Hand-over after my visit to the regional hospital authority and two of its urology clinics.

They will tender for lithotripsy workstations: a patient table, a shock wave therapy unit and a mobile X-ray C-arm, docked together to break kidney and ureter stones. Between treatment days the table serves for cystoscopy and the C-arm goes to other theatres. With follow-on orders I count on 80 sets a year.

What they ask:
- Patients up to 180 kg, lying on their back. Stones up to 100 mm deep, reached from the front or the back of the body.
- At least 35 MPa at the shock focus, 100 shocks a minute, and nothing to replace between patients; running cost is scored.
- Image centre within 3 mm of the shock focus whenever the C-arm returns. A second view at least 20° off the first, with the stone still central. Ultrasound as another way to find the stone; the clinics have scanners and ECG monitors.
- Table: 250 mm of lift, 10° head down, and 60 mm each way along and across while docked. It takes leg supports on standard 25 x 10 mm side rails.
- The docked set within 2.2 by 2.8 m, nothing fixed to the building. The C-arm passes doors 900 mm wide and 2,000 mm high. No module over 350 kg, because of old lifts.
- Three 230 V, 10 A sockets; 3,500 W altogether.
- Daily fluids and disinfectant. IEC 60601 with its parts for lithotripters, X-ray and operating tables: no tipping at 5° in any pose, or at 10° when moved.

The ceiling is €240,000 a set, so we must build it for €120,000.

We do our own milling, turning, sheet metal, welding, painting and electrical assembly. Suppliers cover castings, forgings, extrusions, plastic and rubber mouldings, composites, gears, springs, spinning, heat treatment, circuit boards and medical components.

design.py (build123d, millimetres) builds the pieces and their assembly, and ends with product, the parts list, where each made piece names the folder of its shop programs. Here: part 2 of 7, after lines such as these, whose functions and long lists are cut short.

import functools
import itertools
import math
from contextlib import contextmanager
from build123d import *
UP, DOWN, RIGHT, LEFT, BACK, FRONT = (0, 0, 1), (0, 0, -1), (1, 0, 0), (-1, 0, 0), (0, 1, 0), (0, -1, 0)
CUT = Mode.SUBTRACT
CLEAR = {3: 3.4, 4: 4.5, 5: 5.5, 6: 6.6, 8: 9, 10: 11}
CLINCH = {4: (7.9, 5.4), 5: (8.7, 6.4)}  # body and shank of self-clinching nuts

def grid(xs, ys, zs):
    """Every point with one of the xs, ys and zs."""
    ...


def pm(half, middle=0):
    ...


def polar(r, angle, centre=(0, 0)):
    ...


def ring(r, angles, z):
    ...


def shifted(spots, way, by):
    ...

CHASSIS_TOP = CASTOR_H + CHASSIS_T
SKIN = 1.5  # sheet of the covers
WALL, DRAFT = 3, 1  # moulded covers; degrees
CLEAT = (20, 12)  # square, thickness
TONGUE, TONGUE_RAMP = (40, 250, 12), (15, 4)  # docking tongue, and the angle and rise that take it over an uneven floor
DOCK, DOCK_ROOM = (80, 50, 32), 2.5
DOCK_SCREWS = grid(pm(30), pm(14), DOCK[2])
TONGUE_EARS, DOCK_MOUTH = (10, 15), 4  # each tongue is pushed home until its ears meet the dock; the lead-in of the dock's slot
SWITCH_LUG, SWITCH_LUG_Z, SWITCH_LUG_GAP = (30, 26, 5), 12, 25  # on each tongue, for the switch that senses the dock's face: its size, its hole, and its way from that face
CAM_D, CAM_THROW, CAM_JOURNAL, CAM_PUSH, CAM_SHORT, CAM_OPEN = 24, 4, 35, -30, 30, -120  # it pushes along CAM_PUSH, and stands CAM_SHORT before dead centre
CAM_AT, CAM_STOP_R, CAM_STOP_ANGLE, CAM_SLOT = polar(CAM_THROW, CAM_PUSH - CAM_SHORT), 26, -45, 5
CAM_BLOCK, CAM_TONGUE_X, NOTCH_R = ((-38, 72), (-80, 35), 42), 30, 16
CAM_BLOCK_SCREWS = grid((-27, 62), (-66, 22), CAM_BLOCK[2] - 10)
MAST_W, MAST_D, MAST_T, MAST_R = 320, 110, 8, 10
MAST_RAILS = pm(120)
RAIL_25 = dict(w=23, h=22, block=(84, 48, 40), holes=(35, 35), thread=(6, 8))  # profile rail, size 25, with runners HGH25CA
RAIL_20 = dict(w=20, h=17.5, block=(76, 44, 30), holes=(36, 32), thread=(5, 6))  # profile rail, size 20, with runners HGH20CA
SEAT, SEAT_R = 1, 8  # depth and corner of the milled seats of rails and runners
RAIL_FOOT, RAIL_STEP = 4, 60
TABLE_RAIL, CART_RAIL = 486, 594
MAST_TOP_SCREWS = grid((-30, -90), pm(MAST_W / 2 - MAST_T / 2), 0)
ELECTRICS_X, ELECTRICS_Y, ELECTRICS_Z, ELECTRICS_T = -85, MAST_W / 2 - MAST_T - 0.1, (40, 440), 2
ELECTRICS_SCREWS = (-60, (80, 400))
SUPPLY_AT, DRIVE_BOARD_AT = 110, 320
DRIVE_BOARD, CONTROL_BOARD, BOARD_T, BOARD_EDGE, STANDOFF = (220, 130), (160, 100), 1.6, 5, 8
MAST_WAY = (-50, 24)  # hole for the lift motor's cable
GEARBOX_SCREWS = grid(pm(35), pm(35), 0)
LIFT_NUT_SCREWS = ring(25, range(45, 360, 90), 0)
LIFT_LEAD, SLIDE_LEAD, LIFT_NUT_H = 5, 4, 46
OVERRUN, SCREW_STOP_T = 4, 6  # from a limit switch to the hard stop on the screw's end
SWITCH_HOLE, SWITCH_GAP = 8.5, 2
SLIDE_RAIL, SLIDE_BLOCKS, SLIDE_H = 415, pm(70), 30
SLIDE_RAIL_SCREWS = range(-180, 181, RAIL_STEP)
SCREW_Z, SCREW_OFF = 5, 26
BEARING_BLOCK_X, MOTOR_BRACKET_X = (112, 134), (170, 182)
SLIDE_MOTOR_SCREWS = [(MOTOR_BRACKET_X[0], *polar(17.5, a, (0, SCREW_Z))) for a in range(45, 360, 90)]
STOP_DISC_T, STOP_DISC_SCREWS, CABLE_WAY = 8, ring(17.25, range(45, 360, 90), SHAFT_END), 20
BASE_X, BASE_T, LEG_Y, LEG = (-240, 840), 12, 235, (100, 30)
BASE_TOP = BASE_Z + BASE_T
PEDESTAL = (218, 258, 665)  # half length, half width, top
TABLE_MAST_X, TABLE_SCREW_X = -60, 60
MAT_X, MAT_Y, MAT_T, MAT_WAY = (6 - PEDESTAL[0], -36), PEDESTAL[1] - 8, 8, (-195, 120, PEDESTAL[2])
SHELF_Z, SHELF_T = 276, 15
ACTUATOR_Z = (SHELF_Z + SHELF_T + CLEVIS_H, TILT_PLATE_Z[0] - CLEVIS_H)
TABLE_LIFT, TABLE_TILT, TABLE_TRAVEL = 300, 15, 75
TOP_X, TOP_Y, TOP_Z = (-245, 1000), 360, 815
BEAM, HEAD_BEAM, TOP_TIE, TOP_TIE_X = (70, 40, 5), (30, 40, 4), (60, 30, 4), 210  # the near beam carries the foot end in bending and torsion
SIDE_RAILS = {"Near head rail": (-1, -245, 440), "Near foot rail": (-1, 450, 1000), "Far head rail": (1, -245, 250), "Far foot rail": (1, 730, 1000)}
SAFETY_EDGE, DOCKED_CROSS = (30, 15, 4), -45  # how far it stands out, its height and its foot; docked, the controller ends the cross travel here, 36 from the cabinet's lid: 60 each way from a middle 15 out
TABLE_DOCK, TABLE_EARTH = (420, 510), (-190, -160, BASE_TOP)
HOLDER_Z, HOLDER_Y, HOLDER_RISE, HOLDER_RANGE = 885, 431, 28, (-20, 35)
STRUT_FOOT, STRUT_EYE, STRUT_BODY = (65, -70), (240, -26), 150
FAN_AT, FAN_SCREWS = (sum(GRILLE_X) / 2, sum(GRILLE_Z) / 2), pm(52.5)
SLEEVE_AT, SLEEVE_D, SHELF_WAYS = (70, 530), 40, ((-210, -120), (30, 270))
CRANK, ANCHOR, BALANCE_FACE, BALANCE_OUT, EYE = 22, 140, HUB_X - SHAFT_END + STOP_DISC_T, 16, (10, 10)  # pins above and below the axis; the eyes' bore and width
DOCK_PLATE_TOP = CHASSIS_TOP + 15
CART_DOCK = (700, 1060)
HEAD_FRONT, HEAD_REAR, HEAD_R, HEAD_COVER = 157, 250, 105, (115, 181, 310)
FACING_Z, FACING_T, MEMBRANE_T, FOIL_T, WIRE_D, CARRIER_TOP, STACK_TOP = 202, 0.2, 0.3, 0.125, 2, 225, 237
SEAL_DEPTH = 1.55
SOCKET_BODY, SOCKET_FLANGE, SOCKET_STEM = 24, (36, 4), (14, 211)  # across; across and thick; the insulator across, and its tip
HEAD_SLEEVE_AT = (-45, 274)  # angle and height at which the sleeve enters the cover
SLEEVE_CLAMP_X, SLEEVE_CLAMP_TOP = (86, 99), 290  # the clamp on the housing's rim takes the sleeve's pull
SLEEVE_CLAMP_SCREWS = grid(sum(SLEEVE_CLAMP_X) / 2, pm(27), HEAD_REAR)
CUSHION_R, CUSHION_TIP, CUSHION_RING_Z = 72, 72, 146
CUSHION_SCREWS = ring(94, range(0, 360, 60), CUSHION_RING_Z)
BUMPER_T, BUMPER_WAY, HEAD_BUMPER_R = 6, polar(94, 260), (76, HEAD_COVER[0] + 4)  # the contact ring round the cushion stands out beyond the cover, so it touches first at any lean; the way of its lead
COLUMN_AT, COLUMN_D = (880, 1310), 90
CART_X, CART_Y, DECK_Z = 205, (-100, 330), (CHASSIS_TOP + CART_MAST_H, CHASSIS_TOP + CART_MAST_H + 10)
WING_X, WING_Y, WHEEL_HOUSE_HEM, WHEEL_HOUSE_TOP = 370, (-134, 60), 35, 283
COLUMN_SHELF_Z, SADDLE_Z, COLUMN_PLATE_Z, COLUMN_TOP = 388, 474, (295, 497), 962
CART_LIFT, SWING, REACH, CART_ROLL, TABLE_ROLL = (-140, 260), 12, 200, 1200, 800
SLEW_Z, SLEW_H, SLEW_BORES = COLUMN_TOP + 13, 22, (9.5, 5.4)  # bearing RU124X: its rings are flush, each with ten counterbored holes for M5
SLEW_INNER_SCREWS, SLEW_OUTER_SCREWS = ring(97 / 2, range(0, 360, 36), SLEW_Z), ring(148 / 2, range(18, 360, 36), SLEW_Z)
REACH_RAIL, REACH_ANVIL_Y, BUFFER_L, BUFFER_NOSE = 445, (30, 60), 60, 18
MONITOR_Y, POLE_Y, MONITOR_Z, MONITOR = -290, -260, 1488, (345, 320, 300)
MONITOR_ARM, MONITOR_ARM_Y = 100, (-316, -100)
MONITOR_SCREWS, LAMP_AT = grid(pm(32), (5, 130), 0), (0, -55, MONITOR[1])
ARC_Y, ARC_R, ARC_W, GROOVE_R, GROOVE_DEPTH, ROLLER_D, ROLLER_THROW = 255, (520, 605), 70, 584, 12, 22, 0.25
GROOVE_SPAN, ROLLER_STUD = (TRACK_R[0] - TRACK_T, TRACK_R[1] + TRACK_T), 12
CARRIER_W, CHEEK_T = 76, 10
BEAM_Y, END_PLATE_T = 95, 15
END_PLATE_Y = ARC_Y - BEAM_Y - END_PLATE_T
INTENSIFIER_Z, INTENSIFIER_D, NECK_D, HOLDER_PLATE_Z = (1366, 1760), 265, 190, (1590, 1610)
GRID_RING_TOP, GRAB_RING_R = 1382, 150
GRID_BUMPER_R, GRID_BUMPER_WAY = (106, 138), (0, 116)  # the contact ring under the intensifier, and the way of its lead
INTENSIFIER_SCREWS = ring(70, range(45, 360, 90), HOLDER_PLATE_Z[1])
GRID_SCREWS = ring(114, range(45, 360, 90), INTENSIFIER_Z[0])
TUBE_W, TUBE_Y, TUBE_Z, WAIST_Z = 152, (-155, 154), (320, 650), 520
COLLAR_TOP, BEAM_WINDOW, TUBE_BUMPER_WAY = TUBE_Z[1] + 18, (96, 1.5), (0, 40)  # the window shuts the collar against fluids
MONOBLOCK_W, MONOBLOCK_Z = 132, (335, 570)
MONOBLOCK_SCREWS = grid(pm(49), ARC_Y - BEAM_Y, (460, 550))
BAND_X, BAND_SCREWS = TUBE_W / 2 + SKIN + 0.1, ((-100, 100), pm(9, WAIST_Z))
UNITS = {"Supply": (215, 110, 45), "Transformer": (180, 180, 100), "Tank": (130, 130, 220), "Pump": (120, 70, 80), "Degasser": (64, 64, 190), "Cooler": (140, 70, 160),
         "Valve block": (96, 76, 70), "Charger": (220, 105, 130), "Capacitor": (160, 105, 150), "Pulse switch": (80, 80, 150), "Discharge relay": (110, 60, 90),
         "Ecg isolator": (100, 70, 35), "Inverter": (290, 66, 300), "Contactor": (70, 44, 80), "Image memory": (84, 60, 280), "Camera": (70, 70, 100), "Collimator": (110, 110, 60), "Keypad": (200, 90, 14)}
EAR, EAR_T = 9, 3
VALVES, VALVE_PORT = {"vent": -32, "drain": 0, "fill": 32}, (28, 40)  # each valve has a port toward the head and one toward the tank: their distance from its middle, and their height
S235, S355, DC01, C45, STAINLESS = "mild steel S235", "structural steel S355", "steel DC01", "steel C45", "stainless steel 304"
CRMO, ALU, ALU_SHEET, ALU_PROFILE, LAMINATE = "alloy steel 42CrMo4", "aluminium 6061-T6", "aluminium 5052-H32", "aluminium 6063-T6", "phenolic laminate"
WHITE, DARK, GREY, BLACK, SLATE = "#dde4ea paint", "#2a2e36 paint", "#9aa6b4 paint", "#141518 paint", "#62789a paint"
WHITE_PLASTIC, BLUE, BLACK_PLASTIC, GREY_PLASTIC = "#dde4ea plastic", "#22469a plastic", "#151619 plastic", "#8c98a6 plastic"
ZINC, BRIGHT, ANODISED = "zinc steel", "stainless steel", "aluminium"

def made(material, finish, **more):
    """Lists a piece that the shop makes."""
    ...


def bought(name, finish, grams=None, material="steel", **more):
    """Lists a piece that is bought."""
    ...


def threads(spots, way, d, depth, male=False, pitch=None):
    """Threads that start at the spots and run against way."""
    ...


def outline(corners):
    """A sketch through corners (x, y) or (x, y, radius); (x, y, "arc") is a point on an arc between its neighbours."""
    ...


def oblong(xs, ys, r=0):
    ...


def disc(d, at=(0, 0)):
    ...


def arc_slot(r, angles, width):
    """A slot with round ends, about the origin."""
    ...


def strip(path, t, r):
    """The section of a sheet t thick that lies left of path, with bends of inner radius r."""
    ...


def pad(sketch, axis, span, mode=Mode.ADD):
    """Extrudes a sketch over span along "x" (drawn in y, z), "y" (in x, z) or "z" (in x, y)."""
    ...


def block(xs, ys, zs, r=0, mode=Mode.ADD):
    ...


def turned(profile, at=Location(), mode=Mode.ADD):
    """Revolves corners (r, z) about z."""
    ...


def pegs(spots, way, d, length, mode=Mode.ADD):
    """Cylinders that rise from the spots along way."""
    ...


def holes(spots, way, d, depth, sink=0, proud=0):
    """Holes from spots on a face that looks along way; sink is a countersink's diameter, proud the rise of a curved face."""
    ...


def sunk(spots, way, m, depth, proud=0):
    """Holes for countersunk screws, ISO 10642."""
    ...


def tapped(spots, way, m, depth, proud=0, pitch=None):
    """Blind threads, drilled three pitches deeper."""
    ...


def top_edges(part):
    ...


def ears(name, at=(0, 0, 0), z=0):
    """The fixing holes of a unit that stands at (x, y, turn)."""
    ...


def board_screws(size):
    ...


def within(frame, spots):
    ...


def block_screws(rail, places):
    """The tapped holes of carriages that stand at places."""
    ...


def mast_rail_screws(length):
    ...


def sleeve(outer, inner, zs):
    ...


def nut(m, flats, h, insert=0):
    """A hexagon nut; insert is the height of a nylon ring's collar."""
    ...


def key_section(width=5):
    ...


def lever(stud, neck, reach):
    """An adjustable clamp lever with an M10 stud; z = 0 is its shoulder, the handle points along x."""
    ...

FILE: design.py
@bought("adjustable clamp lever M10x30 with brass tip", BLACK_PLASTIC, 130, threads=threads([(0, 0, 0)], UP, 10, 30, True))
def make_lock_lever():
    return lever(30, 6, 90)


@bought("flat clamp lever M10x20 with thrust bearing", WHITE_PLASTIC, 110, threads=threads([(0, 0, 0)], UP, 10, 20, True))
def make_head_lever():
    with BuildPart() as p:
        turned([(0, -20), (4.4, -20), (5, -19.4), (5, 0), (15, 0), (15, 18, 4), (0, 18)])
        loft([Plane((x, 0, z), x_dir=BACK, z_dir=RIGHT) * oblong(pm(w), pm(4), 3) for x, z, w in ((6, 12, 8), (80, 18, 10))])
    return p.part


def knob(m, stud, d, h):
    with BuildPart() as p:
        turned([(0, -stud), (m / 2 - 0.5, -stud), (m / 2, 0.5 - stud), (m / 2, 0), (m, 0), (m, h / 3), (d / 2, h / 2), (d / 2, h, h / 6), (0, h)])
        pegs(ring(0.6 * d, range(0, 360, 60), 0), UP, 0.34 * d, h, CUT)
    return p.part


@bought("star knob 56 with stud M10x20", BLACK_PLASTIC, 50, threads=threads([(0, 0, 0)], UP, 10, 20, True))
def make_star_knob():
    return knob(10, 20, 56, 21)


@bought("thumb screw M5x18 with plastic tip", BLACK_PLASTIC, 8, threads=threads([(0, 0, 0)], UP, 5, 18, True))
def make_thumb_screw():
    return knob(5, 18, 22, 12)


@bought("tapered grip 26 x 75, M12", BLACK_PLASTIC, 40, "bakelite", threads=threads([(0, 0, 0)], DOWN, 12, 18))
def make_dock_grip():
    with BuildPart() as p:
        turned([(6, 0), (10, 0), (13, 75, 8), (0, 75), (0, 18), (6, 18)])
    return p.part


# ---- Guides and drives ----
def rail_section(rail, gap=0):
    w, h = rail["w"] / 2 + gap, rail["h"]
    side = [(w, 0), (w, h - 11 + gap), (w - 2.5, h - 8.5 + gap), (w - 2.5, h - 6 - gap), (w, h - 3.5 - gap), (w, h + gap)]
    return outline(side + [(-y, z) for y, z in side[::-1]])


def carriage(rail):
    length, w, h = rail["block"]
    with BuildPart() as p:
        pad(oblong(pm(w / 2), (4.6, h)), "x", pm(length / 2 - 10))
        pad(oblong(pm(w / 2 - 1), (4.6, h - 1)), "x", pm(length / 2))  # end caps with wipers
        pad(rail_section(rail, 0.03), "x", pm(length), CUT)
        holes(block_screws(rail, [Location()]), UP, *rail["thread"])
    return p.part


def mast_rail(length):
    with BuildPart() as p:
        pad(rail_section(RAIL_25), "x", (0, length))
        holes(grid(mast_rail_screws(length), 0, 0), DOWN, 6, 13)
    return p.part


GUIDE_25, GUIDE_20 = "linear guide HG25, rail tapped from below", "linear guide HG20"


@bought(GUIDE_25, BRIGHT, 1600, threads=threads(grid(mast_rail_screws(TABLE_RAIL), 0, 0), DOWN, 6, 13))
def make_table_lift_rail():
    return mast_rail(TABLE_RAIL)


@bought(GUIDE_25, BRIGHT, 1950, threads=threads(grid(mast_rail_screws(CART_RAIL), 0, 0), DOWN, 6, 13))
def make_cart_lift_rail():
    return mast_rail(CART_RAIL)


@bought(GUIDE_25, "#3d7a55 paint", 510, threads=threads(block_screws(RAIL_25, [Location()]), UP, *RAIL_25["thread"]))
def make_lift_runner():
    return carriage(RAIL_25)


def level_rail(length):
    with BuildPart() as p:
        pad(rail_section(RAIL_20), "x", pm(length / 2))
        holes(grid(SLIDE_RAIL_SCREWS, 0, RAIL_20["h"]), UP, 6, RAIL_20["h"])
        holes(grid(SLIDE_RAIL_SCREWS, 0, RAIL_20["h"]), UP, 9.5, 8.5)
    return p.part


@bought(GUIDE_20, BRIGHT, 920)
def make_slide_rail():
    return level_rail(SLIDE_RAIL)


@bought(GUIDE_20, BRIGHT, 985)
def make_reach_rail():
    return level_rail(REACH_RAIL)


BUFFER = "hydraulic shock absorber M12x1, 10 J, stroke 10, with a stop face and lock nut"


@bought(BUFFER, "blackened steel", 40, threads=threads([(0, 0, BUFFER_L - 4)], UP, 12, BUFFER_L - 6, True, 1))
def make_reach_buffer():
    with BuildPart() as p:
        turned([(0, 0), (5.2, 0), (5.2, 2), (6, 2), (6, BUFFER_L - 4), (0, BUFFER_L - 4)])
        pad(outline([polar(4.6, a) for a in range(0, 360, 60)]), "z", (BUFFER_L - 4, BUFFER_L))
    return p.part


@bought(BUFFER, ZINC, 2, threads=threads([(0, 0, 4)], UP, 12, 4, pitch=1))
def make_buffer_nut():
    return nut(12, 14, 4)


@bought(GUIDE_20, "#3d7a55 paint", 300, threads=threads(block_screws(RAIL_20, [Location()]), UP, *RAIL_20["thread"]))
def make_slide_runner():
    return carriage(RAIL_20)


LIFT_MOTOR, LIFT_SCREW = "DC motor 24 V 200 W 3600 rpm with worm gear 30:1, hollow shaft 16 and Hall encoder", "lead screw Tr24x5, self-locking, with bronze nut and safety nut"
# Each lift screw stands on a thrust ball bearing in a seat on the base; the gearmotor above it only turns the screw, through its hollow shaft
GEARBOX, WORM_WHEEL, THRUST_SEAT_T, THRUST_FLOOR, THRUST_WAY = (90, 75), (40, (28, 48)), 15, 3, 16
THRUST_BEARING, THRUST_BEARING_SIZES = "thrust ball bearing 51103, 17 x 30 x 9, 21 kN at rest", (17, 30, 9)
THRUST_Z = THRUST_FLOOR + THRUST_BEARING_SIZES[2]
JOURNAL_Z = (THRUST_SEAT_T - 0.5, THRUST_SEAT_T + GEARBOX[1] + 1)


@bought(LIFT_MOTOR, "#3a3f47 paint", 4200, threads=threads(GEARBOX_SCREWS, DOWN, 8, 16))
def make_lift_motor():
    w, h = GEARBOX
    with BuildPart() as p:
        block(pm(w / 2), pm(w / 2), (0, h), 6)
        turned([(0, 40), (33, 40), (33, 128), (26, 130), (26, 150, 4), (0, 150)], Pos(0, 0, 38) * Rot(0, 90, 0))
        holes([(0, 0, h)], UP, 30, h)
        pad(disc(WORM_WHEEL[0] + 1), "z", (WORM_WHEEL[1][0] - 0.05, WORM_WHEEL[1][1] + 0.05), CUT)
        holes(GEARBOX_SCREWS, DOWN, 8, 16)
    return p.part


@bought(LIFT_MOTOR, BRIGHT, 290)
def make_lift_motor_hub():
    with BuildPart() as p:
        pad(disc(29.94) - disc(16), "z", (0.5, GEARBOX[1]))
        pad(disc(WORM_WHEEL[0]) - disc(16), "z", WORM_WHEEL[1])  # the worm wheel
        block((-10.3, 0), pm(2.51), (0, GEARBOX[1]), mode=CUT)  # keyway
    return p.part


@bought(THRUST_BEARING, BRIGHT, 9)
def make_thrust_race():
    bore, d, _ = THRUST_BEARING_SIZES
    return sleeve(d, bore + 1, (THRUST_FLOOR, THRUST_FLOOR + 2.7))


@bought(THRUST_BEARING, BRIGHT, 16)
def make_thrust_bearing():
    (bore, d, _), z = THRUST_BEARING_SIZES, THRUST_Z - 2.7
    with BuildPart() as p:
        turned([(bore / 2, z), (10, z), (10, THRUST_FLOOR + 2.72), (13.5, THRUST_FLOOR + 2.72), (13.5, z), (d / 2, z), (d / 2, THRUST_Z), (bore / 2, THRUST_Z)])
    return p.part


@made(ALU, ANODISED)
def make_thrust_seat():
    top = [(0, 0, THRUST_SEAT_T)]
    with BuildPart() as p:
        block(pm(GEARBOX[0] / 2), pm(GEARBOX[0] / 2), (0, THRUST_SEAT_T), 6)
        holes(top, UP, THRUST_WAY, THRUST_SEAT_T)
        holes(top, UP, THRUST_BEARING_SIZES[1] + 0.6, THRUST_SEAT_T - THRUST_FLOOR)  # the race finds its own centre
        holes(GEARBOX_SCREWS, DOWN, CLEAR[8], THRUST_SEAT_T)
    return p.part


THRUST_FOOT_Z = THRUST_FLOOR + 1.5


@made(C45, "blackened steel")
def make_thrust_foot():
    r, top = THRUST_BEARING_SIZES[0] / 2 - 0.01, JOURNAL_Z[0]
    with BuildPart() as p:  # screwed under the lift screw; its flange also keeps the screw from lifting out
        turned([(0, THRUST_FOOT_Z), (r - 0.5, THRUST_FOOT_Z), (r, THRUST_FOOT_Z + 0.5), (r, THRUST_Z), (14, THRUST_Z), (14, top), (0, top)])
        sunk([(0, 0, THRUST_FOOT_Z)], DOWN, 6, top - THRUST_FOOT_Z)
    return p.part


TABLE_SCREW_L = SHELF_Z + TABLE_LIFT + LIFT_NUT_H + OVERRUN - BASE_TOP
CART_SCREW_L = COLUMN_SHELF_Z + CART_LIFT[1] + LIFT_NUT_H + OVERRUN - CHASSIS_TOP


def lift_screw(top):
    a, b = JOURNAL_Z
    with BuildPart() as p:
        turned([(0, a), (7.5, a), (7.99, a + 1), (7.99, b), (12, b), (12, top - 2), (10, top), (0, top)])
        pad(key_section(4.97), "x", (-9, -5), CUT)  # keyway 5 P9
        holes([(0, 0, top)], UP, 6, 14)
        holes([(0, 0, a)], DOWN, 6, 17)
    return p.part


def lift_screw_threads(top):
    return [*threads([(0, 0, top)], UP, 6, 14), *threads([(0, 0, JOURNAL_Z[0])], DOWN, 6, 17)]


@bought(LIFT_SCREW, BRIGHT, 1200, threads=lift_screw_threads(TABLE_SCREW_L))
def make_table_lift_screw():
    return lift_screw(TABLE_SCREW_L)


@bought(LIFT_SCREW, BRIGHT, 1500, threads=lift_screw_threads(CART_SCREW_L))
def make_cart_lift_screw():
    return lift_screw(CART_SCREW_L)


@bought(LIFT_SCREW, "bronze", 480, "bronze", threads=threads(LIFT_NUT_SCREWS, UP, 6, 12))
def make_lift_nut():
    with BuildPart() as p:
        turned([(12.03, -12), (31, -12), (31, 0), (18, 0), (18, 32), (16, 32), (16, 34), (18, 34), (18, LIFT_NUT_H), (12.03, LIFT_NUT_H)])
        holes(LIFT_NUT_SCREWS, UP, 6, 12)
    return p.part


SLIDE_MOTOR, SLIDE_SCREW = "DC motor 24 V 60 W 3000 rpm with planetary gear 16:1 and encoder", "lead screw Tr16x4, self-locking, with bronze nut"
ALONG_SCREW = Pos(0, 0, SCREW_Z) * Rot(0, 90, 0)
COUPLING_PIN_X, COUPLING_SCREW_X = 143, 161
SLIDE_SCREW_END = (-15 - TABLE_TRAVEL - OVERRUN, 0, SCREW_Z)


@bought(SLIDE_MOTOR, GREY, 800, threads=threads(shifted(SLIDE_MOTOR_SCREWS, RIGHT, 12), LEFT, 4, 10))
def make_slide_motor():
    x = MOTOR_BRACKET_X[1]
    with BuildPart() as p:
        turned([(4.02, x - 2), (12.48, x - 2), (12.48, x), (21, x), (21, x + 45), (20, x + 45), (20, x + 112), (16, x + 112), (16, x + 128, 3), (0, x + 128), (0, x + 25), (4.02, x + 25)], ALONG_SCREW)
        holes(shifted(SLIDE_MOTOR_SCREWS, RIGHT, 12), LEFT, 4, 10)
    return p.part


@bought(SLIDE_MOTOR, BRIGHT, 20)
def make_slide_motor_shaft():
    with BuildPart() as p:
        pegs([(154, 0, SCREW_Z)], RIGHT, 7.99, 52.95)
        block((154, 170), pm(4), (SCREW_Z + 3, SCREW_Z + 5), mode=CUT)
    return p.part


@bought(SLIDE_SCREW, BRIGHT, 310, threads=threads([SLIDE_SCREW_END], LEFT, 6, 14))
def make_slide_screw():
    end = SLIDE_SCREW_END[0]
    with BuildPart() as p:
        turned([(0, end), (7, end), (8, end + 1), (8, BEARING_BLOCK_X[0]), (6, BEARING_BLOCK_X[0]), (6, 150), (0, 150)], ALONG_SCREW)
        holes([(COUPLING_PIN_X, 0, SCREW_Z + 6)], UP, 4, 12)
        holes([SLIDE_SCREW_END], LEFT, 6, 14)
    return p.part


@bought(SLIDE_SCREW, "bronze", 85, "bronze", threads=threads([(15, 0, SCREW_Z)], RIGHT, 24, 28, True, 1.5))
def make_slide_nut():
    with BuildPart() as p:
        turned([(8.03, -13), (12, -13), (12, 15), (15, 15), (15, 21), (8.03, 21)], ALONG_SCREW)
    return p.part


ACTUATOR = "linear actuator 24 V 170 W, 16 kN, 3.7 mm/s, with brake, safety nut, potentiometer and end switches"


@bought(ACTUATOR, GREY_PLASTIC, 3600)
def make_tilt_actuator():
    with BuildPart() as p:
        turned([(0, 22), (28, 22, 4), (28, 110), (22, 114), (22, 250), (14.03, 250), (14.03, 115), (0, 115)])
        block(pm(24), (0, 80), (24, 70), 12)
        turned([(0, 60), (23, 60), (23, 180, 6), (0, 180)], Pos(0, 56, 0))
        pad(outline([(14, 24), (-14, 24), (-14, 0), (0, -14, "arc"), (14, 0)]) - disc(12.02), "y", pm(12.8))
    return p.part


@bought(ACTUATOR, BRIGHT, 700)
def make_tilt_actuator_rod():
    length = ACTUATOR_Z[1] - ACTUATOR_Z[0]
    with BuildPart() as p:
        pegs([(0, 0, 120)], UP, 28, length - 140)
        pad(outline([(-14, length - 24), (14, length - 24), (14, length), (0, length + 14, "arc"), (-14, length)]) - disc(12.02, (0, length)), "y", pm(12.8))
    return p.part


def strut_length(turn):
    """From eye to eye of a leg holder's gas spring."""
    return (Vector(*STRUT_EYE).rotate(Axis.Z, HOLDER_RISE + turn) - Vector(*STRUT_FOOT)).length


STRUT = "rigid locking gas spring 22/10, 400 N, holds 3 kN, with release lever"
STRUT_IN, STRUT_OUT = (strut_length(turn) - strut_length(0) for turn in HOLDER_RANGE)
PISTON_X = strut_length(0) + STRUT_IN - 36


@bought(STRUT, BLACK, 220)
def make_strut_cylinder():
    length = strut_length(0)
    with BuildPart() as p:
        turned([(5.03, length - STRUT_BODY), (11, length - STRUT_BODY, 2), (11, length - 20, 3), (0, length - 20)], Rot(0, 90, 0))
        pad(outline([(length - 22, -7), (length, -7), (length + 7, 0, "arc"), (length, 7), (length - 22, 7)]) - disc(8.1, (length, 0)), "z", pm(6))
        pegs([(length - STRUT_BODY, 0, 0)], RIGHT, 10.06, 40, CUT)
        pegs([(PISTON_X - STRUT_OUT, 0, 0)], RIGHT, 18.06, STRUT_OUT - STRUT_IN + 8, CUT)
    return p.part


@bought(STRUT, "chrome", 110)
def make_strut_rod():
    with BuildPart() as p:
        turned([(0, 7), (5, 7), (5, PISTON_X), (9, PISTON_X), (9, PISTON_X + 8), (0, PISTON_X + 8)], Rot(0, 90, 0))
        pad(disc(18) - disc(8.05), "z", pm(6))
    return p.part


BALANCER, BALANCER_BODY, BALANCER_STROKE = "gas spring 28/10, stroke 50, 1000 N, with eyes 10", (14, 100), 50
BALANCER_SPARE = 3.5  # of the stroke, with the crank at top dead centre


def eye(z, way):
    """The eye of a gas spring that stands along z, with its neck toward way."""
    pad(outline([(-9, z + 15 * way), (-9, z), (0, z - 9 * way, "arc"), (9, z), (9, z + 15 * way)]) - disc(EYE[0] + 0.05, (0, z)), "x", pm(EYE[1] / 2))


@bought(BALANCER, BLACK, 210)
def make_balance_cylinder():
    a, b = BALANCER_BODY
    with BuildPart() as p:
        turned([(0, a), (14, a, 3), (14, b, 2), (5.03, b), (5.03, a + 8), (0, a + 8)])
        eye(0, 1)
    return p.part


@bought(BALANCER, "chrome", 70)
def make_balance_rod():
    top, start = ANCHOR + CRANK, BALANCER_BODY[0] + 9 + BALANCER_STROKE - BALANCER_SPARE
    with BuildPart() as p:
        pegs([(0, 0, start)], UP, 9.98, top - 14 - start)
        eye(top, -1)
    return p.part


SLEW = "crossed roller bearing RU124X, 80 x 165 x 22, sealed"


@bought(SLEW, BRIGHT, 1100)
def make_slewing_inner():
    top, tops = SLEW_Z + SLEW_H, shifted(SLEW_INNER_SCREWS, UP, SLEW_H)
    with BuildPart() as p:
        turned([(40, SLEW_Z), (59, SLEW_Z), (59, SLEW_Z + 5.5), (64.5, SLEW_Z + SLEW_H / 2), (59, top - 5.5), (59, top), (40, top)])
        holes(tops, UP, CLEAR[5], SLEW_H)
        holes(tops, UP, *SLEW_BORES)
    return p.part


@bought(SLEW, BRIGHT, 1500)
def make_slewing_outer():
    top = SLEW_Z + SLEW_H
    with BuildPart() as p:
        turned([(82.5, SLEW_Z), (59.04, SLEW_Z), (59.04, SLEW_Z + 5.5), (64.54, SLEW_Z + SLEW_H / 2), (59.04, top - 5.5), (59.04, top), (82.5, top)])
        holes(SLEW_OUTER_SCREWS, DOWN, CLEAR[5], SLEW_H)
        holes(SLEW_OUTER_SCREWS, DOWN, *SLEW_BORES)
    return p.part


@bought("combined track roller 22 x 12 on an eccentric stud M12 with hexagon socket, with adjustable side needle roller", BRIGHT, 60, threads=threads([(0, 0, 1 - CHEEK_T)], UP, ROLLER_STUD, 9, True))
def make_track_roller():
    top, end, r = (CARRIER_W - ARC_W) / 2 + GROOVE_DEPTH - 0.1, -CHEEK_T - 8, ROLLER_STUD / 2
    with BuildPart() as p:
        turned([(0, end), (r - 0.8, end), (r, end + 0.8), (r, 1 - CHEEK_T), (r - 0.02, 1 - CHEEK_T), (r - 0.02, 0), (9, 0), (9, 3), (0, 3)])
        turned([(0, 3), (ROLLER_D / 2, 3), (ROLLER_D / 2, top, 0.5), (0, top)], Pos(ROLLER_THROW, 0, 0))
        pad(outline([polar(2.9, a) for a in range(0, 360, 60)]), "z", (end, end + 4), CUT)
    return p.part


@bought("ISO4035 M12", ZINC)
def make_roller_nut():
    return nut(12, 18, 6)


@bought("ball spring plunger M10x23, 50 N", BRIGHT, 10, threads=threads([(0, 0, 23)], UP, 10, 23, True))
def make_orbit_detent():
    with BuildPart() as p:
        turned([(0, -0.45), (1.6, -0.3), (2.6, 0), (4.4, 0), (5, 0.6), (5, 23), (0, 23)])
        pad(outline([polar(2.9, a) for a in range(0, 360, 60)]), "z", (19, 23), CUT)
    return p.part


@bought("thrust screw M10x35 with brass pad", BRIGHT, 18, threads=threads([(0, 0, 35)], UP, 10, 32, True))
def make_lock_anvil():
    with BuildPart() as p:  # faces the orbit's lever, so that its thrust stays off the rollers
        turned([(0, 0), (4, 0), (4, 3), (5, 3), (5, 35), (0, 35)])
        pad(outline([polar(2.9, a) for a in range(0, 360, 60)]), "z", (31, 35), CUT)
    return p.part


@bought("ISO4035 M10", ZINC)
def make_anvil_nut():
    return nut(10, 16, 5)


# ---- Electric, water and X-ray units ----
def unit_foot(name):
    """Starts a unit with its foot plate, and gives the spans of its body."""
    length, w, h = UNITS[name]
    block(pm(length / 2 + 2 * EAR), pm(min(w / 2, 30)), (0, EAR_T), 4)
    holes(ears(name, z=EAR_T), UP, CLEAR[5], EAR_T)
    return pm(length / 2), pm(w / 2), (0, h)


def cased(name, vents=0, r=3):
    """A unit in a plain case, with vent slots in its top and a terminal strip."""
    with BuildPart() as p:
        xs, ys, zs = unit_foot(name)
        block(xs, ys, zs, r)
        block((xs[1] - 16, xs[1] + 1), pm(ys[1] - 8), (zs[1] - 12, zs[1]), mode=CUT)
        for k in range(vents):
            block(pm(2, xs[0] + 20 + 12 * k), pm(ys[1] - 12), (zs[1] - 2, zs[1]), mode=CUT)
    return p.part


def canned(name, ribs=0):
    """A round unit that stands on its foot plate."""
    with BuildPart() as p:
        (_, r), _, (_, h) = unit_foot(name)
        side = [(r - 6 * (k % 4 > 1), EAR_T + (h - 30) * ((k + 1) // 2) / (2 * ribs)) for k in range(4 * ribs)]
        turned([(0, 1), (r, 1), *side, (r - 6 * bool(ribs), h - 12, 3), (r / 3, h - 12), (r / 3, h), (0, h)])
    return p.part


@bought("medical power supply 230 V to 24 V 480 W", ANODISED, 1500, "aluminium")
def make_supply():
    return cased("Supply", 12)


@bought("toroidal isolating transformer 230 V 1000 VA with thermal fuse", "#3b3128 plastic", 9500, "copper")
def make_transformer():
    with BuildPart() as p:
        (_, r), _, (_, h) = unit_foot("Transformer")
        turned([(0, 1), (r, 1, 18), (r, h, 25), (30, h, 15), (30, h - 20), (0, h - 20)])
    return p.part


@bought("water tank 3.5 l with level switch, filled", "#c9d8de plastic", 3900, "HDPE")
def make_tank():
    with BuildPart() as p:
        xs, ys, (_, h) = unit_foot("Tank")
        block(xs, ys, (0, h - 20), 20)
        fillet(top_edges(p.part), 12)
        pegs([(0, 0, h - 20)], UP, 50, 20)
    return p.part


@bought("circulating pump 24 V 20 W with flow sensor", BLACK_PLASTIC, 900, "PP")
def make_pump():
    with BuildPart() as p:
        xs, ys, (_, h) = unit_foot("Pump")
        block(xs, pm(20), (0, 20))
        turned([(0, xs[0]), (28, xs[0], 5), (28, 20), (ys[1], 20), (ys[1], xs[1], 6), (0, xs[1])], Pos(0, 0, 38) * Rot(0, 90, 0))
        pegs([(40, 0, 60)], UP, 12, h - 60)
    return p.part


@bought("membrane degasser with vacuum pump 24 V 8 W and a second vacuum port", WHITE_PLASTIC, 700, "PP")
def make_degasser():
    return canned("Degasser")


@bought("water cooler 300 W with fan 24 V 4 W and temperature sensor", ANODISED, 1400, "aluminium")
def make_cooler():
    with BuildPart() as p:
        xs, ys, zs = unit_foot("Cooler")
        block(xs, ys, zs, 3)
        holes([(0, ys[0], zs[1] / 2)], FRONT, 116, 20)
        pegs([(0, ys[0] + 20, zs[1] / 2)], FRONT, 44, 18)
    return p.part


@bought("valve block, 3 normally closed solenoid valves 24 V 3 W, the drain proportional, with cushion pressure sensor", "brass", 1000, "brass")
def make_valve_block():
    with BuildPart() as p:
        xs, ys, (_, h) = unit_foot("Valve block")
        block(xs, ys, (0, 30))
        pegs(grid(list(VALVES.values()), 0, 30), UP, 26, h - 30)
        pegs(grid(list(VALVES.values()), pm(VALVE_PORT[0]), 30), UP, 14, VALVE_PORT[1] - 30)
    return p.part


@bought("capacitor charger 230 V to 16 kV 300 W with voltage monitor", ANODISED, 4500, "aluminium")
def make_charger():
    return cased("Charger", 12)


@bought("pulse capacitor 1 uF 20 kV", GREY, 3800)
def make_capacitor():
    with BuildPart() as p:
        xs, ys, (_, h) = unit_foot("Capacitor")
        block(xs, ys, (0, h - 30), 12)
        pegs(grid(pm(45), 0, h - 30), UP, 30, 30)
    return p.part


@bought("thyristor stack 20 kV 10 kA with trigger input, reverse diodes and a terminal for the pulse cable's return", "#7b4a2c plastic", 1900, "ceramic")
def make_pulse_switch():
    return canned("Pulse switch", 5)


@bought("discharge relay 20 kV, normally closed, coil 24 V, with 100 k resistor", BLACK_PLASTIC, 600, "PBT")
def make_discharge_relay():
    return cased("Discharge relay")


@bought("isolated ECG trigger input 24 V 1 W", GREY_PLASTIC, 150, "ABS")
def make_ecg_isolator():
    return cased("Ecg isolator")


@bought("X-ray inverter 230 V 2.2 kW with capacitor bank, exposure controller and timer", ANODISED, 11000, "aluminium")
def make_inverter():
    return cased("Inverter", 18)


@bought("safety contactor, 2 poles 230 V 16 A, coil 24 V 3 W with suppressor", GREY_PLASTIC, 320, "PA6")
def make_contactor():
    return cased("Contactor")


@bought("video image memory 24 V 40 W, with mains terminals for its monitor", GREY, 2200)
def make_image_memory():
    return cased("Image memory", 4)


@bought("CCD camera 24 V 5 W with relay lens", BLACK, 700, "aluminium")
def make_camera():
    return canned("Camera")


@bought("iris collimator 24 V 5 W", BLACK, 1800)
def make_collimator():
    with BuildPart() as p:
        (_, r), _, (_, h) = unit_foot("Collimator")
        turned([(0, 1), (r, 1), (r, h - 15), (r - 12, h), (30, h), (15, 10), (0, 10)])
    return p.part


@bought("sealed keypad 24 V 2 W with display", "#b9c6d2 plastic", 350, "ABS")
def make_keypad():
    with BuildPart() as p:
        xs, ys, zs = unit_foot("Keypad")
        block(xs, ys, zs, 8)
        block(pm(45), (5, 35), (zs[1] - 1, zs[1]), 2, CUT)
        pegs(grid(range(-75, 76, 30), -20, zs[1]), UP, 16, 1)
    return p.part


@bought("fan 120 mm 24 V 4 W", BLACK_PLASTIC, 180, "PBT", threads=threads(grid(FAN_SCREWS, FAN_SCREWS, 0), DOWN, 4, 12))
def make_fan():
    with BuildPart() as p:
        pad(oblong(pm(60), pm(60), 6) - disc(114), "z", (0, 25))
        pegs([(0, 0, 2)], UP, 44, 23)
        with Locations((0, 0, 23)), PolarLocations(39, 4, 45):
            Box(40, 6, 4)
        with Locations((0, 0, 11)), PolarLocations(37, 7):
            Box(34, 22, 1.5, rotation=(35, 0, 0))
        holes(grid(FAN_SCREWS, FAN_SCREWS, 0), DOWN, 4, 12)
    return p.part


def sensor():
    with BuildPart() as p:
        turned([(0, 0), (4, 0), (4, -50), (3, -50), (3, -58), (0, -58)])
    return p.part


@bought("inductive limit switch M8x1, 24 V, range 4 mm, with plug", "brass", 20, "brass", threads=threads([(0, 0, 0)], UP, 8, 50, True, 1))
def make_limit_switch():
    return sensor()


@bought("inductive safety switch M8x1, 24 V 200 mA, range 4 mm, which conducts only while no steel is near, with plug", "brass", 20, "brass", threads=threads([(0, 0, 0)], UP, 8, 50, True, 1))
def make_dock_switch():
    return sensor()


@bought("pressure-sensitive safety mat 24 V, two normally closed channels, self-adhesive, made to size", "#3a3f47 plastic", 750, "rubber")
def make_safety_mat():
    top = PEDESTAL[2] + MAT_T
    with BuildPart() as p:  # stops the table when it comes down on a hand
        block(MAT_X, pm(MAT_Y), (PEDESTAL[2], top), 6)
        holes(within(Pos(TABLE_MAST_X, 0, top), MAST_TOP_SCREWS), UP, 14, MAT_T)
        holes([MAT_WAY], DOWN, 12, MAT_T / 2)
    return p.part


BUMPER = "contact bumper ring {} mm on a stiff backing, 24 V, two normally closed channels, self-adhesive"


def bumper(radii, z, way, screws=()):
    with BuildPart() as p:
        turned([(radii[0], z), (radii[1], z), (radii[1], z + way * BUMPER_T, 2), (radii[0], z + way * BUMPER_T, 2)])
        if screws:
            holes(screws, (0, 0, -way), 9.5, BUMPER_T)
    return p.part


@bought(BUMPER.format(2 * HEAD_BUMPER_R[1]), BLACK_PLASTIC, 140, "rubber")
def make_head_bumper():
    return bumper(HEAD_BUMPER_R, CUSHION_RING_Z, -1, CUSHION_SCREWS)


@bought(BUMPER.format(96), WHITE_PLASTIC, 15, "rubber")
def make_tube_bumper():
    return bumper((36, BEAM_WINDOW[0] / 2), COLLAR_TOP + BEAM_WINDOW[1], 1)

@bought(BUMPER.format(2 * GRID_BUMPER_R[1]), GREY_PLASTIC, 130, "rubber")
def make_grid_bumper():
    return bumper(GRID_BUMPER_R, INTENSIFIER_Z[0], -1, GRID_SCREWS)


@bought("safety edge 30 x 15 with foot, 24 V, two normally closed channels, self-adhesive, cut to length", BLACK_PLASTIC, 190, "rubber")
def make_safety_edge():
    (out, high, foot), z = SAFETY_EDGE, TOP_Z - BEAM[1]
    with BuildPart() as p:  # it stands out beyond the rail, and stops the table when an arm lies between top and cabinet
        pad(outline([(TOP_Y - 25, z - foot), (TOP_Y + out, z - foot, 5), (TOP_Y + out, z - foot + high, 5), (TOP_Y, z - foot + high), (TOP_Y, z), (TOP_Y - 25, z)]), "x", (BEAM_START, SIDE_RAILS["Far head rail"][2]))
    return p.part


def panel_socket():
    with BuildPart() as p:
        turned([(0, -14), (3, -14), (3, -8), (4, -8), (4, 0), (6, 0), (6, 3), (2, 3), (2, -6), (0, -6)])
    return p.part


SOCKET_THREAD = threads([(0, 0, 0)], UP, 8, 8, True, 1)


@bought("insulated socket M8x1 for the ECG trigger lead", BLACK_PLASTIC, 8, "PBT", threads=SOCKET_THREAD)
def make_ecg_socket():
    return panel_socket()


@bought("link socket M8x1, 24 V, 8 poles", BLACK_PLASTIC, 8, "PBT", threads=SOCKET_THREAD)
def make_link_socket():
    return panel_socket()


@bought("socket M8x1, 24 V, for the X-ray pedal's lead", BLACK_PLASTIC, 8, "PBT", threads=SOCKET_THREAD)
def make_pedal_socket():
    return panel_socket()


@bought("cross-line laser 5 V 1 mW, M12 body", BLACK, 25, "aluminium", threads=threads([(0, 0, 0)], UP, 12, 12, True))
def make_laser():
    with BuildPart() as p:
        turned([(0, -12), (6, -12), (6, 0), (10, 0), (10, 20, 2), (3, 20), (3, 17), (0, 17)])
    return p.part


INLET = (28, 48, 20)  # cut-out of the mains inlet, and its screws


@bought("mains inlet IEC C14 230 V 10 A with filter and two-pole breaker", BLACK_PLASTIC, 160, "PBT")
def make_mains_inlet():
    with BuildPart() as p:
        block(pm(INLET[0] / 2 - 0.2), pm(INLET[1] / 2 - 0.2), (-22, 0), 3)
        block(pm(26), pm(28), (0, 3), 5)
        block(pm(12), (-21, -1), (-14, 3), 3, CUT)
        block(pm(9), (6, 20), (3, 7), 1)
        holes(grid(pm(INLET[2]), 0, 3), UP, CLEAR[3], 3)
    return p.part


STOP_BUTTON = "emergency stop button 22 mm, 2 NC contacts 24 V 16 A"


@bought(STOP_BUTTON, "#b5231d plastic", 60, "PA6", threads=threads([(0, 0, 0)], UP, 22, 24, True, 1.5))
def make_stop_button():
    with BuildPart() as p:
        turned([(0, -28), (11, -28), (11, 0), (15, 0), (15, 12), (9, 12), (9, 22), (20, 22), (20, 34, 7), (0, 34)])
    return p.part


@bought(STOP_BUTTON, BLACK_PLASTIC, 5, "PA6", threads=threads([(0, 0, 6)], UP, 22, 6, pitch=1.5))
def make_stop_button_nut():
    return sleeve(29, 22, (0, 6))


@bought("equipotential stud DIN 42801, M6", "chrome", 15, "brass", threads=threads([(0, 0, 0)], UP, 6, 12, True))
def make_earth_stud():
    with BuildPart() as p:
        turned([(0, -12), (3, -12), (3, 0), (7, 0), (7, 4), (3, 4), (3, 20, 1), (0, 20)])
    return p.part


@bought("MAGNET 25x4", "chrome")
def make_magnet():
    with BuildPart() as p:
        pad(disc(25), "z", (0, 4))
    return p.part


@bought("toothed lock washer DIN 6798 A M6", ZINC, 0.4)
def make_earth_washer():
    return sleeve(11, 6.4, (0, 0.7))


@bought("ISO4032 M6", ZINC)
def make_earth_nut():
    return nut(6, 10, 5.2)


MAGNETS = grid(0, pm(22), 0)


def handset(keys, d):
    with BuildPart() as p:
        block(pm(20), pm(45), (0, 20), 10)
        fillet(top_edges(p.part), 5)
        pegs(keys, UP, d, 1.5)
        holes(MAGNETS, DOWN, 25.1, 4)
    return p.part


@bought("hand control 24 V with hold-to-run keys", "#3a4048 plastic", 180, "ABS")
def make_hand_control():
    return handset(grid(pm(8), (-20, 0, 20), 20), 10)


@bought("X-ray exposure hand switch 24 V, two-step, hold-to-run", "#3a4048 plastic", 150, "ABS")
def make_exposure_switch():
    return handset([(0, 20, 20)], 22)


@bought("X-ray-on lamp, amber LED 24 V 1 W, stud M12", "#f0d9a0 plastic", 20, "PC", threads=threads([(0, 0, 0)], UP, 12, 10, True))
def make_radiation_lamp():
    with BuildPart() as p:
        turned([(0, -10), (6, -10), (6, 0), (12, 0), (12, 8), (10, 8), (10, 30, 9), (0, 30)])
    return p.part


@bought("rubber grommet 50 x 42 with two lips, for a 3 mm wall", "#3a3f47 plastic", 25, "rubber")
def make_sleeve_grommet():
    outer, skin, wall, inner = (head_cover_body(inset) for inset in (-3, 0, WALL, WALL + 2))
    along = lambda d: Pos(HEAD_COVER[0], 0, HEAD_SLEEVE_AT[1]) * Rot(0, 90, 0) * Cylinder(d / 2, 80)
    lips, groove = (outer - inner) & along(SLEEVE_D + 16), (skin - wall) - along(SLEEVE_D + 10)
    with BuildPart() as p:  # as it lies on the round cover
        add(lips)
        add(groove, mode=CUT)
        holes([(HEAD_COVER[0] + 5, 0, HEAD_SLEEVE_AT[1])], RIGHT, SLEEVE_D + 2, 40)
    return p.part


@bought("split clamp with ribs for a 40 mm corrugated sleeve", BLACK_PLASTIC, 25, "PA6")
def make_sleeve_clamp():
    z = HEAD_SLEEVE_AT[1]
    with BuildPart() as p:
        pad(oblong(pm(33), (HEAD_REAR, SLEEVE_CLAMP_TOP)), "x", SLEEVE_CLAMP_X)
        pad(disc(SLEEVE_D + 7, (0, z)), "x", SLEEVE_CLAMP_X)
        pad(disc(SLEEVE_D, (0, z)), "x", SLEEVE_CLAMP_X, CUT)
        holes(SLEEVE_CLAMP_SCREWS, DOWN, CLEAR[5], SLEEVE_CLAMP_TOP - HEAD_REAR)
    return p.part


SLEEVE_GUIDE = "bell-mouth hose bush M50x1.5, bore 42, with lock nut"


@bought(SLEEVE_GUIDE, "#3a3f47 plastic", 35, "acetal", threads=threads([(0, 0, 0)], UP, 50, 16, True, 1.5))
def make_sleeve_guide():
    with BuildPart() as p:
        turned([(21, -16, 2), (25, -16), (25, 0), (32, 0), (32, 9, 2), (21, 9, 8)])
    return p.part


@bought(SLEEVE_GUIDE, "#3a3f47 plastic", 10, "acetal", threads=threads([(0, 0, 7)], UP, 50, 7, pitch=1.5))
def make_sleeve_guide_nut():
    return nut(50, 60, 7)


@bought("ribbed cable bush 20 x 16", BLACK_PLASTIC, 1, "PA6")
def make_cable_bush():
    r = CABLE_WAY / 2
    with BuildPart() as p:
        turned([(r - 2, -8), (r, -8), (r, 0), (r + 1.5, 0), (r + 1.5, 1.5), (r - 2, 1.5, 1)])
    return p.part


@bought("strain relief grommet 10 x 5", BLACK_PLASTIC, 2, "rubber")
def make_cord_grommet():
    with BuildPart() as p:
        turned([(2.6, -5), (5, -5), (5, 0), (7, 0), (6, 4), (2.6, 4)])
    return p.part


@bought("push-in elbow M10x1 for 8 mm hose, with O-ring", BRIGHT, 18, "stainless steel", threads=threads([(0, 0, 0)], UP, 10, 9, True, 1))
def make_water_fitting():
    with BuildPart() as p:
        turned([(0, -9), (5, -9), (5, 0), (7, 0), (7, 24, 3), (0, 24)])
        pegs([(0, 0, 17)], RIGHT, 12, 20)
        holes([(0, 0, -9)], DOWN, 5, 28)
        holes([(20, 0, 17)], RIGHT, 8, 21)
    return p.part


@bought("push-in fitting M5 for 4 mm vacuum hose, with O-ring", BRIGHT, 4, "stainless steel", threads=threads([(0, 0, 0)], UP, 5, 5, True))
def make_vacuum_fitting():
    with BuildPart() as p:
        turned([(1, -5), (2.5, -5), (2.5, 0), (4.5, 0), (4.5, 16, 1), (2, 16), (2, 4), (1, 4)])
    return p.part


@bought("screw plug M6x6 with captive O-ring", BRIGHT, 3, "stainless steel", threads=threads([(0, 0, 0)], UP, 6, 6, True))
def make_port_plug():
    with BuildPart() as p:
        turned([(0, -6), (2.4, -6), (3, -5.4), (3, 0), (5, 0), (5, 2.5), (0, 2.5)])
        pad(outline([polar(1.8, a) for a in range(0, 360, 60)]), "z", (0, 2.5), CUT)
    return p.part


WATER_COUPLING = "bulkhead quick coupling M16x1 with shut-off valve, for 8 mm hose"


@bought(WATER_COUPLING, WHITE_PLASTIC, 18, "acetal", threads=threads([(0, 0, 0)], UP, 16, 12, True, 1))
def make_water_coupling():
    with BuildPart() as p:
        turned([(2.5, -24), (4, -24), (4, -12), (8, -12), (8, 0), (11, 0), (11, 3), (9.5, 3), (9.5, 15, 1), (5, 15), (5, 2), (2.5, 2)])
    return p.part


@bought(WATER_COUPLING, WHITE_PLASTIC, 2, "acetal", threads=threads([(0, 0, 4)], UP, 16, 4, pitch=1))
def make_coupling_nut():
    return nut(16, 21, 4)


SOCKET_NOSE, PLUG_OUT = (8, 22), 42


@bought("triaxial pulse socket 20 kV for potting, with flange, insulator stem and solder contacts for core and return", "brass", 130, "brass", threads=threads([(0, 0, SOCKET_NOSE[1])], UP, 22, 12, True, 1))
def make_pulse_socket():
    (a, b), (d, t), (stem, tip), seat = SOCKET_NOSE, SOCKET_FLANGE, SOCKET_STEM, CARRIER_TOP - STACK_TOP
    with BuildPart() as p:
        turned([(0, tip - STACK_TOP), (stem / 2, tip - STACK_TOP), (stem / 2, seat - t), (d / 2 - 0.05, seat - t), (d / 2 - 0.05, seat), (SOCKET_BODY / 2, seat), (SOCKET_BODY / 2, a - 1), (11, a), (11, b), (0, b)])
        pad(disc(32.8) - disc(27.2), "z", (seat - SEAL_DEPTH, seat), CUT)  # O-ring 28 x 2
    return p.part


@bought("right-angle triaxial pulse plug 20 kV 10 kA, with coupling nut M22x1", BLACK_PLASTIC, 120, "brass", threads=threads([(0, 0, SOCKET_NOSE[0] + 3)], DOWN, 22, 11, pitch=1))
def make_pulse_plug():
    a, b, z = SOCKET_NOSE[0] + 3, SOCKET_NOSE[1], HEAD_SLEEVE_AT[1] - STACK_TOP
    with BuildPart() as p:
        turned([(11, a), (15, a), (15, z + 12, 5), (0, z + 12), (0, b), (11, b)])
        pegs([(0, 0, z)], RIGHT, 18, PLUG_OUT)
    return p.part


@bought("ultrasound sector probe 3.5 MHz", GREY_PLASTIC, 220, "ABS")
def make_probe():
    with BuildPart() as p:
        turned([(0, 190), (12, 190, 8), (14.98, 222), (14.98, 330), (6, 345), (6, 375), (0, 375)])
    return p.part


BAND_SPOTS = lambda side, x: grid(side * x, *BAND_SCREWS)
MONOBLOCK_BOSS = TUBE_W / 2 - WALL - 0.25


@bought("X-ray monoblock 110 kV 2.2 kW, oil filled, with thermal switch", "#8b8f94 paint", 14000,
        threads=[*threads(shifted(MONOBLOCK_SCREWS, FRONT, END_PLATE_T), BACK, 8, 16), *threads(ears("Collimator", (0, 0, 90), MONOBLOCK_Z[1]), UP, 5, 10),
                 *(t for s in (-1, 1) for t in threads(BAND_SPOTS(s, MONOBLOCK_BOSS), (s, 0, 0), 4, 10))])
def make_monoblock():
    with BuildPart() as p:
        block(pm(MONOBLOCK_W / 2), (-140, END_PLATE_Y), MONOBLOCK_Z, 8)
        holes(shifted(MONOBLOCK_SCREWS, FRONT, END_PLATE_T), BACK, 8, 16)
        holes(ears("Collimator", (0, 0, 90), MONOBLOCK_Z[1]), UP, 5, 10)
        for s in (-1, 1):
            pegs(BAND_SPOTS(s, MONOBLOCK_W / 2), (s, 0, 0), 10, MONOBLOCK_BOSS - MONOBLOCK_W / 2)
            holes(BAND_SPOTS(s, MONOBLOCK_BOSS), (s, 0, 0), 4, 10)
    return p.part


INTENSIFIER_TOP = HOLDER_PLATE_Z[0] - SKIN


@bought("image intensifier 230 mm in its lead shield, with its 24 V 10 W supply and terminals for a bumper", "#6d737a paint", 20000, "aluminium",
        threads=[*threads(shifted(INTENSIFIER_SCREWS, UP, INTENSIFIER_TOP - HOLDER_PLATE_Z[1]), UP, 6, 12), *threads(shifted(GRID_SCREWS, UP, GRID_RING_TOP - INTENSIFIER_Z[0]), DOWN, 4, 12)])
def make_intensifier():
    with BuildPart() as p:
        turned([(0, GRID_RING_TOP), (122, GRID_RING_TOP), (122, 1468, 10), (86, 1495, 10), (86, INTENSIFIER_TOP), (0, INTENSIFIER_TOP)])
        holes(shifted(INTENSIFIER_SCREWS, UP, INTENSIFIER_TOP - HOLDER_PLATE_Z[1]), UP, 6, 12)
        holes(shifted(GRID_SCREWS, UP, GRID_RING_TOP - INTENSIFIER_Z[0]), DOWN, 4, 12)
    return p.part


SCREEN, MONITOR_FRONT = ((-135, 135), (50, 290)), -105


def screen(inset=0):
    return oblong(*((a + inset, b - inset) for a, b in SCREEN), 8)


@bought("medical tube monitor 17 inch 230 V 90 W", WHITE_PLASTIC, 13000, "ABS", threads=[*threads(MONITOR_SCREWS, DOWN, 6, 14), *threads([LAMP_AT], UP, 12, 14)])
def make_monitor():
    w, h, depth = MONITOR
    section = lambda y, half, zs: Plane.XZ.offset(-y) * oblong(pm(half), zs, 10)
    with BuildPart() as p:
        pad(oblong(pm(w / 2), (0, h), 8), "y", (MONITOR_FRONT, MONITOR_FRONT + 70))
        loft([section(MONITOR_FRONT + 70, w / 2 - 4, (0, h - 14)), section(MONITOR_FRONT + depth, w / 2 - 35, (0, h - 62))])
        pad(screen(), "y", (MONITOR_FRONT, MONITOR_FRONT + 8), CUT)
        holes(MONITOR_SCREWS, DOWN, 6, 14)
        holes([LAMP_AT], UP, 12, 14)
        for s in (-1, 1):
            pad(outline([(s * (w / 2 - 20), 40), (s * w / 2, 40), (s * w / 2, 145), (s * (w / 2 - 34), 145)]), "z", (58, 108), CUT)  # recessed grips
        pegs(grid(range(-120, -50, 20), MONITOR_FRONT, 25), FRONT, 10, 4)
        for z in range(60, 220, 20):
            block(pm(90), pm(3, MONITOR_FRONT + depth), (z, z + 6), mode=CUT)  # vents
    return p.part


@bought("anti-glare filter glass for a 17 inch monitor", "#1d2a30 plastic", 480, "glass")
def make_monitor_screen():
    with BuildPart() as p:
        pad(screen(1.5), "y", (MONITOR_FRONT + 4, MONITOR_FRONT + 7))
    return p.part


@bought("double-sided foam tape 10 x 1", BLACK_PLASTIC, 2, "foam")
def make_screen_tape():
    with BuildPart() as p:
        pad(screen(2) - screen(12), "y", (MONITOR_FRONT + 7, MONITOR_FRONT + 8))
    return p.part


@bought("ribbed end plug for tube 100 x 100", BLACK_PLASTIC, 60, "LDPE")
def make_arm_plug():
    half = MONITOR_ARM / 2
    with BuildPart() as p:
        block(pm(half), pm(half), (0, 4), 4.5)
        block(pm(half - 3), pm(half - 3), (-10, 0), 1.5)
    return p.part


# ---- Pieces that the modules share ----
@made(S235, DARK)
def make_cleat():
    with BuildPart() as p:
        block(pm(CLEAT[0] / 2), pm(CLEAT[0] / 2), (-CLEAT[1], 0))
        holes([(0, 0, 0)], UP, 5, CLEAT[1])
    return p.part


def tongue(home):
    """A docking tongue whose ears end at home."""
    (w, length, t), (angle, rise), (out, ear) = TONGUE, TONGUE_RAMP, TONGUE_EARS
    side = [(w / 2, 0), (w / 2, home - ear - out), (w / 2 + out, home - ear), (w / 2 + out, home), (w / 2, home, 3), (w / 2, length - 12), (w / 2 - 6, length, 3)]
    pad(outline(side + [(-c[0], *c[1:]) for c in side[::-1]]), "z", (0, t))
    pad(outline([(length - rise / math.tan(math.radians(angle)), 0), (length, 0), (length, rise)]), "x", pm(w), CUT)


TABLE_TONGUE = Pos(TABLE_DOCK[0], LEG_Y + LEG[0] / 2, CHASSIS_TOP + 0.1)
CART_TONGUE = Pos(CART_DOCK[0] + CAM_TONGUE_X, COLUMN_AT[1] + WING_Y[0], DOCK_PLATE_TOP + 0.1) * Rot(0, 0, 180)
CAM_PLACE = Pos(*CART_DOCK, DOCK_PLATE_TOP)
TABLE_HOME, CART_HOME = TABLE_DOCK[1] - DOCK[1] / 2 - TABLE_TONGUE.position.Y, CART_TONGUE.position.Y - CART_DOCK[1] - CAM_BLOCK[1][1]
TABLE_LUG, CART_LUG = (frame * Pos(0, home - SWITCH_LUG_GAP, TONGUE[2]) for frame, home in ((TABLE_TONGUE, TABLE_HOME), (CART_TONGUE, CART_HOME)))
TABLE_SWITCH_WAY = (PEDESTAL[0], 230, BASE_TOP + 12)
CART_SWITCH_WAY = (CART_LUG.position.X - COLUMN_AT[0], CART_Y[0], CART_LUG.position.Z + SWITCH_LUG_Z)
CART_BEAM_WAY = (CART_SWITCH_WAY[0], WING_Y[0], CART_SWITCH_WAY[2])


@made(S235, GREY)
def make_switch_lug():
    w, h, t = SWITCH_LUG
    with BuildPart() as p:
        pad(outline([(-w / 2, 0), (w / 2, 0), (w / 2, h, 6), (-w / 2, h, 6)]) - disc(SWITCH_HOLE, (0, SWITCH_LUG_Z)), "y", (-t, 0))
    return p.part


@made(S355, GREY)
def make_dock_tongue():
    with BuildPart() as p:
        tongue(TABLE_HOME)
    return p.part


@made(S355, GREY)
def make_cart_tongue():
    notch = within(CART_TONGUE.inverse() * CAM_PLACE, [(*polar(CAM_D / 2 - NOTCH_R, CAM_PUSH, CAM_AT), 0)])[0]
    with BuildPart() as p:
        tongue(CART_HOME)
        pad(disc(2 * NOTCH_R, notch[:2]), "z", (0, TONGUE[2]), CUT)
    return p.part


def dock_slot(xs, mouth, end):
    """Cuts the way of a tongue, with a lead-in at its mouth."""
    (a, b), by = xs, math.copysign(DOCK_MOUTH, end - mouth)
    pad(outline([(a - DOCK_MOUTH, mouth), (b + DOCK_MOUTH, mouth), (b, mouth + by), (b, end), (a, end), (a, mouth + by)]), "z", (0, TONGUE[2] + DOCK_ROOM), CUT)


@made(S355, GREY)
def make_table_dock():
    with BuildPart() as p:  # a bridge over the tongue, with the thread of the lever that clamps it
        block(pm(DOCK[0] / 2), pm(DOCK[1] / 2), (0, DOCK[2]), 6)
        dock_slot(pm(TONGUE[0] / 2 + 0.5), *pm(DOCK[1] / 2))
        holes(DOCK_SCREWS, UP, CLEAR[6], DOCK[2])
        holes([(0, 0, DOCK[2])], UP, 10, DOCK[2])
    return p.part


CAM_SLOT_ANGLES = (CAM_STOP_ANGLE + CAM_OPEN, CAM_STOP_ANGLE + 20)


@made(S355, GREY)
def make_cart_dock():
    (xs, ys, top), (a, b) = CAM_BLOCK, pm(TONGUE[0] / 2, CAM_TONGUE_X)
    with BuildPart() as p:
        block(xs, ys, (0, top), 6)
        dock_slot((a - 1, b), *ys[::-1])
        holes([(0, 0, top)], UP, CAM_JOURNAL, top)
        pad(arc_slot(CAM_STOP_R, CAM_SLOT_ANGLES, 6.2), "z", (top - CAM_SLOT, top), CUT)
        holes(CAM_BLOCK_SCREWS, UP, CLEAR[8], top)
        pegs(CAM_BLOCK_SCREWS, UP, 15, 10, CUT)
    return p.part


@made(S355, ZINC)
def make_screw_stop():
    return sleeve(32, CLEAR[6], (0, SCREW_STOP_T))


MAST_SEATS = [sorted((y - math.copysign(RAIL_25["w"] / 2, y), y + math.copysign(RAIL_25["w"] / 2 + 1, y))) for y in MAST_RAILS]  # each rail lies against its inner shoulder


def mast(height, rail, switches):
    """The channel that carries a lift's rails and electrics."""
    half = MAST_W / 2
    with BuildPart() as p:
        pad(strip([(-MAST_D, -half), (0, -half), (0, half), (-MAST_D, half)], MAST_T, MAST_R), "z", (0, height))
        for ys in MAST_SEATS:
            block((-SEAT, 0), ys, (0, height), mode=CUT)
        holes(grid(0, MAST_RAILS, [RAIL_FOOT + z for z in mast_rail_screws(rail)]), RIGHT, CLEAR[6], MAST_T)
        holes(grid(0, 0, switches), RIGHT, SWITCH_HOLE, MAST_T)
        holes([(0, *MAST_WAY)], RIGHT, 24, MAST_T)
        for s in (-1, 1):
            holes(grid(ELECTRICS_SCREWS[0], s * half, ELECTRICS_SCREWS[1]), (0, s, 0), CLEAR[4], MAST_T)
        tapped(shifted(MAST_TOP_SCREWS, UP, height), UP, 5, 12)
    return p.part


# The limit switches meet an edge of the carriage or of the column's plate at the ends of the travel
CARRIAGE_NOTCH_Z, COLUMN_NOTCHES_Z = 220, (COLUMN_PLATE_Z[0] + 14, COLUMN_PLATE_Z[1] - 14)
TABLE_SWITCHES_Z = tuple(CARRIAGE_NOTCH_Z + end - BASE_TOP for end in (0, TABLE_LIFT))
CART_SWITCHES_Z = tuple(z + end - CHASSIS_TOP for z, end in zip(COLUMN_NOTCHES_Z, CART_LIFT))
ON_ELECTRICS = lambda z: Plane((ELECTRICS_X, 0, z), x_dir=FRONT, z_dir=LEFT).location


@made(DC01, ZINC)
def make_electrics_plate():
    half = ELECTRICS_Y
    with BuildPart() as p:
        pad(strip([(-45, half), (ELECTRICS_X, half), (ELECTRICS_X, -half), (-45, -half)], ELECTRICS_T, 2), "z", ELECTRICS_Z)
        for s in (-1, 1):
            holes(grid(ELECTRICS_SCREWS[0], s * half, ELECTRICS_SCREWS[1]), (0, s, 0), CLINCH[4][1], ELECTRICS_T)
        holes(within(ON_ELECTRICS(SUPPLY_AT), ears("Supply")), LEFT, CLINCH[5][1], ELECTRICS_T)
        holes(within(ON_ELECTRICS(DRIVE_BOARD_AT), board_screws(DRIVE_BOARD)), LEFT, 4.2, ELECTRICS_T)
        holes([(ELECTRICS_X, 0, 210)], LEFT, 30, ELECTRICS_T)
    return p.part


def circuit_board(size):
    with BuildPart() as p:
        block(pm(size[0] / 2), pm(size[1] / 2), (0, BOARD_T))
        holes(board_screws(size), DOWN, 3.2, BOARD_T)
    return p.part


@made("FR4", "green")
def make_drive_board():
    return circuit_board(DRIVE_BOARD)


@made("FR4", "green")
def make_control_board():
    return circuit_board(CONTROL_BOARD)
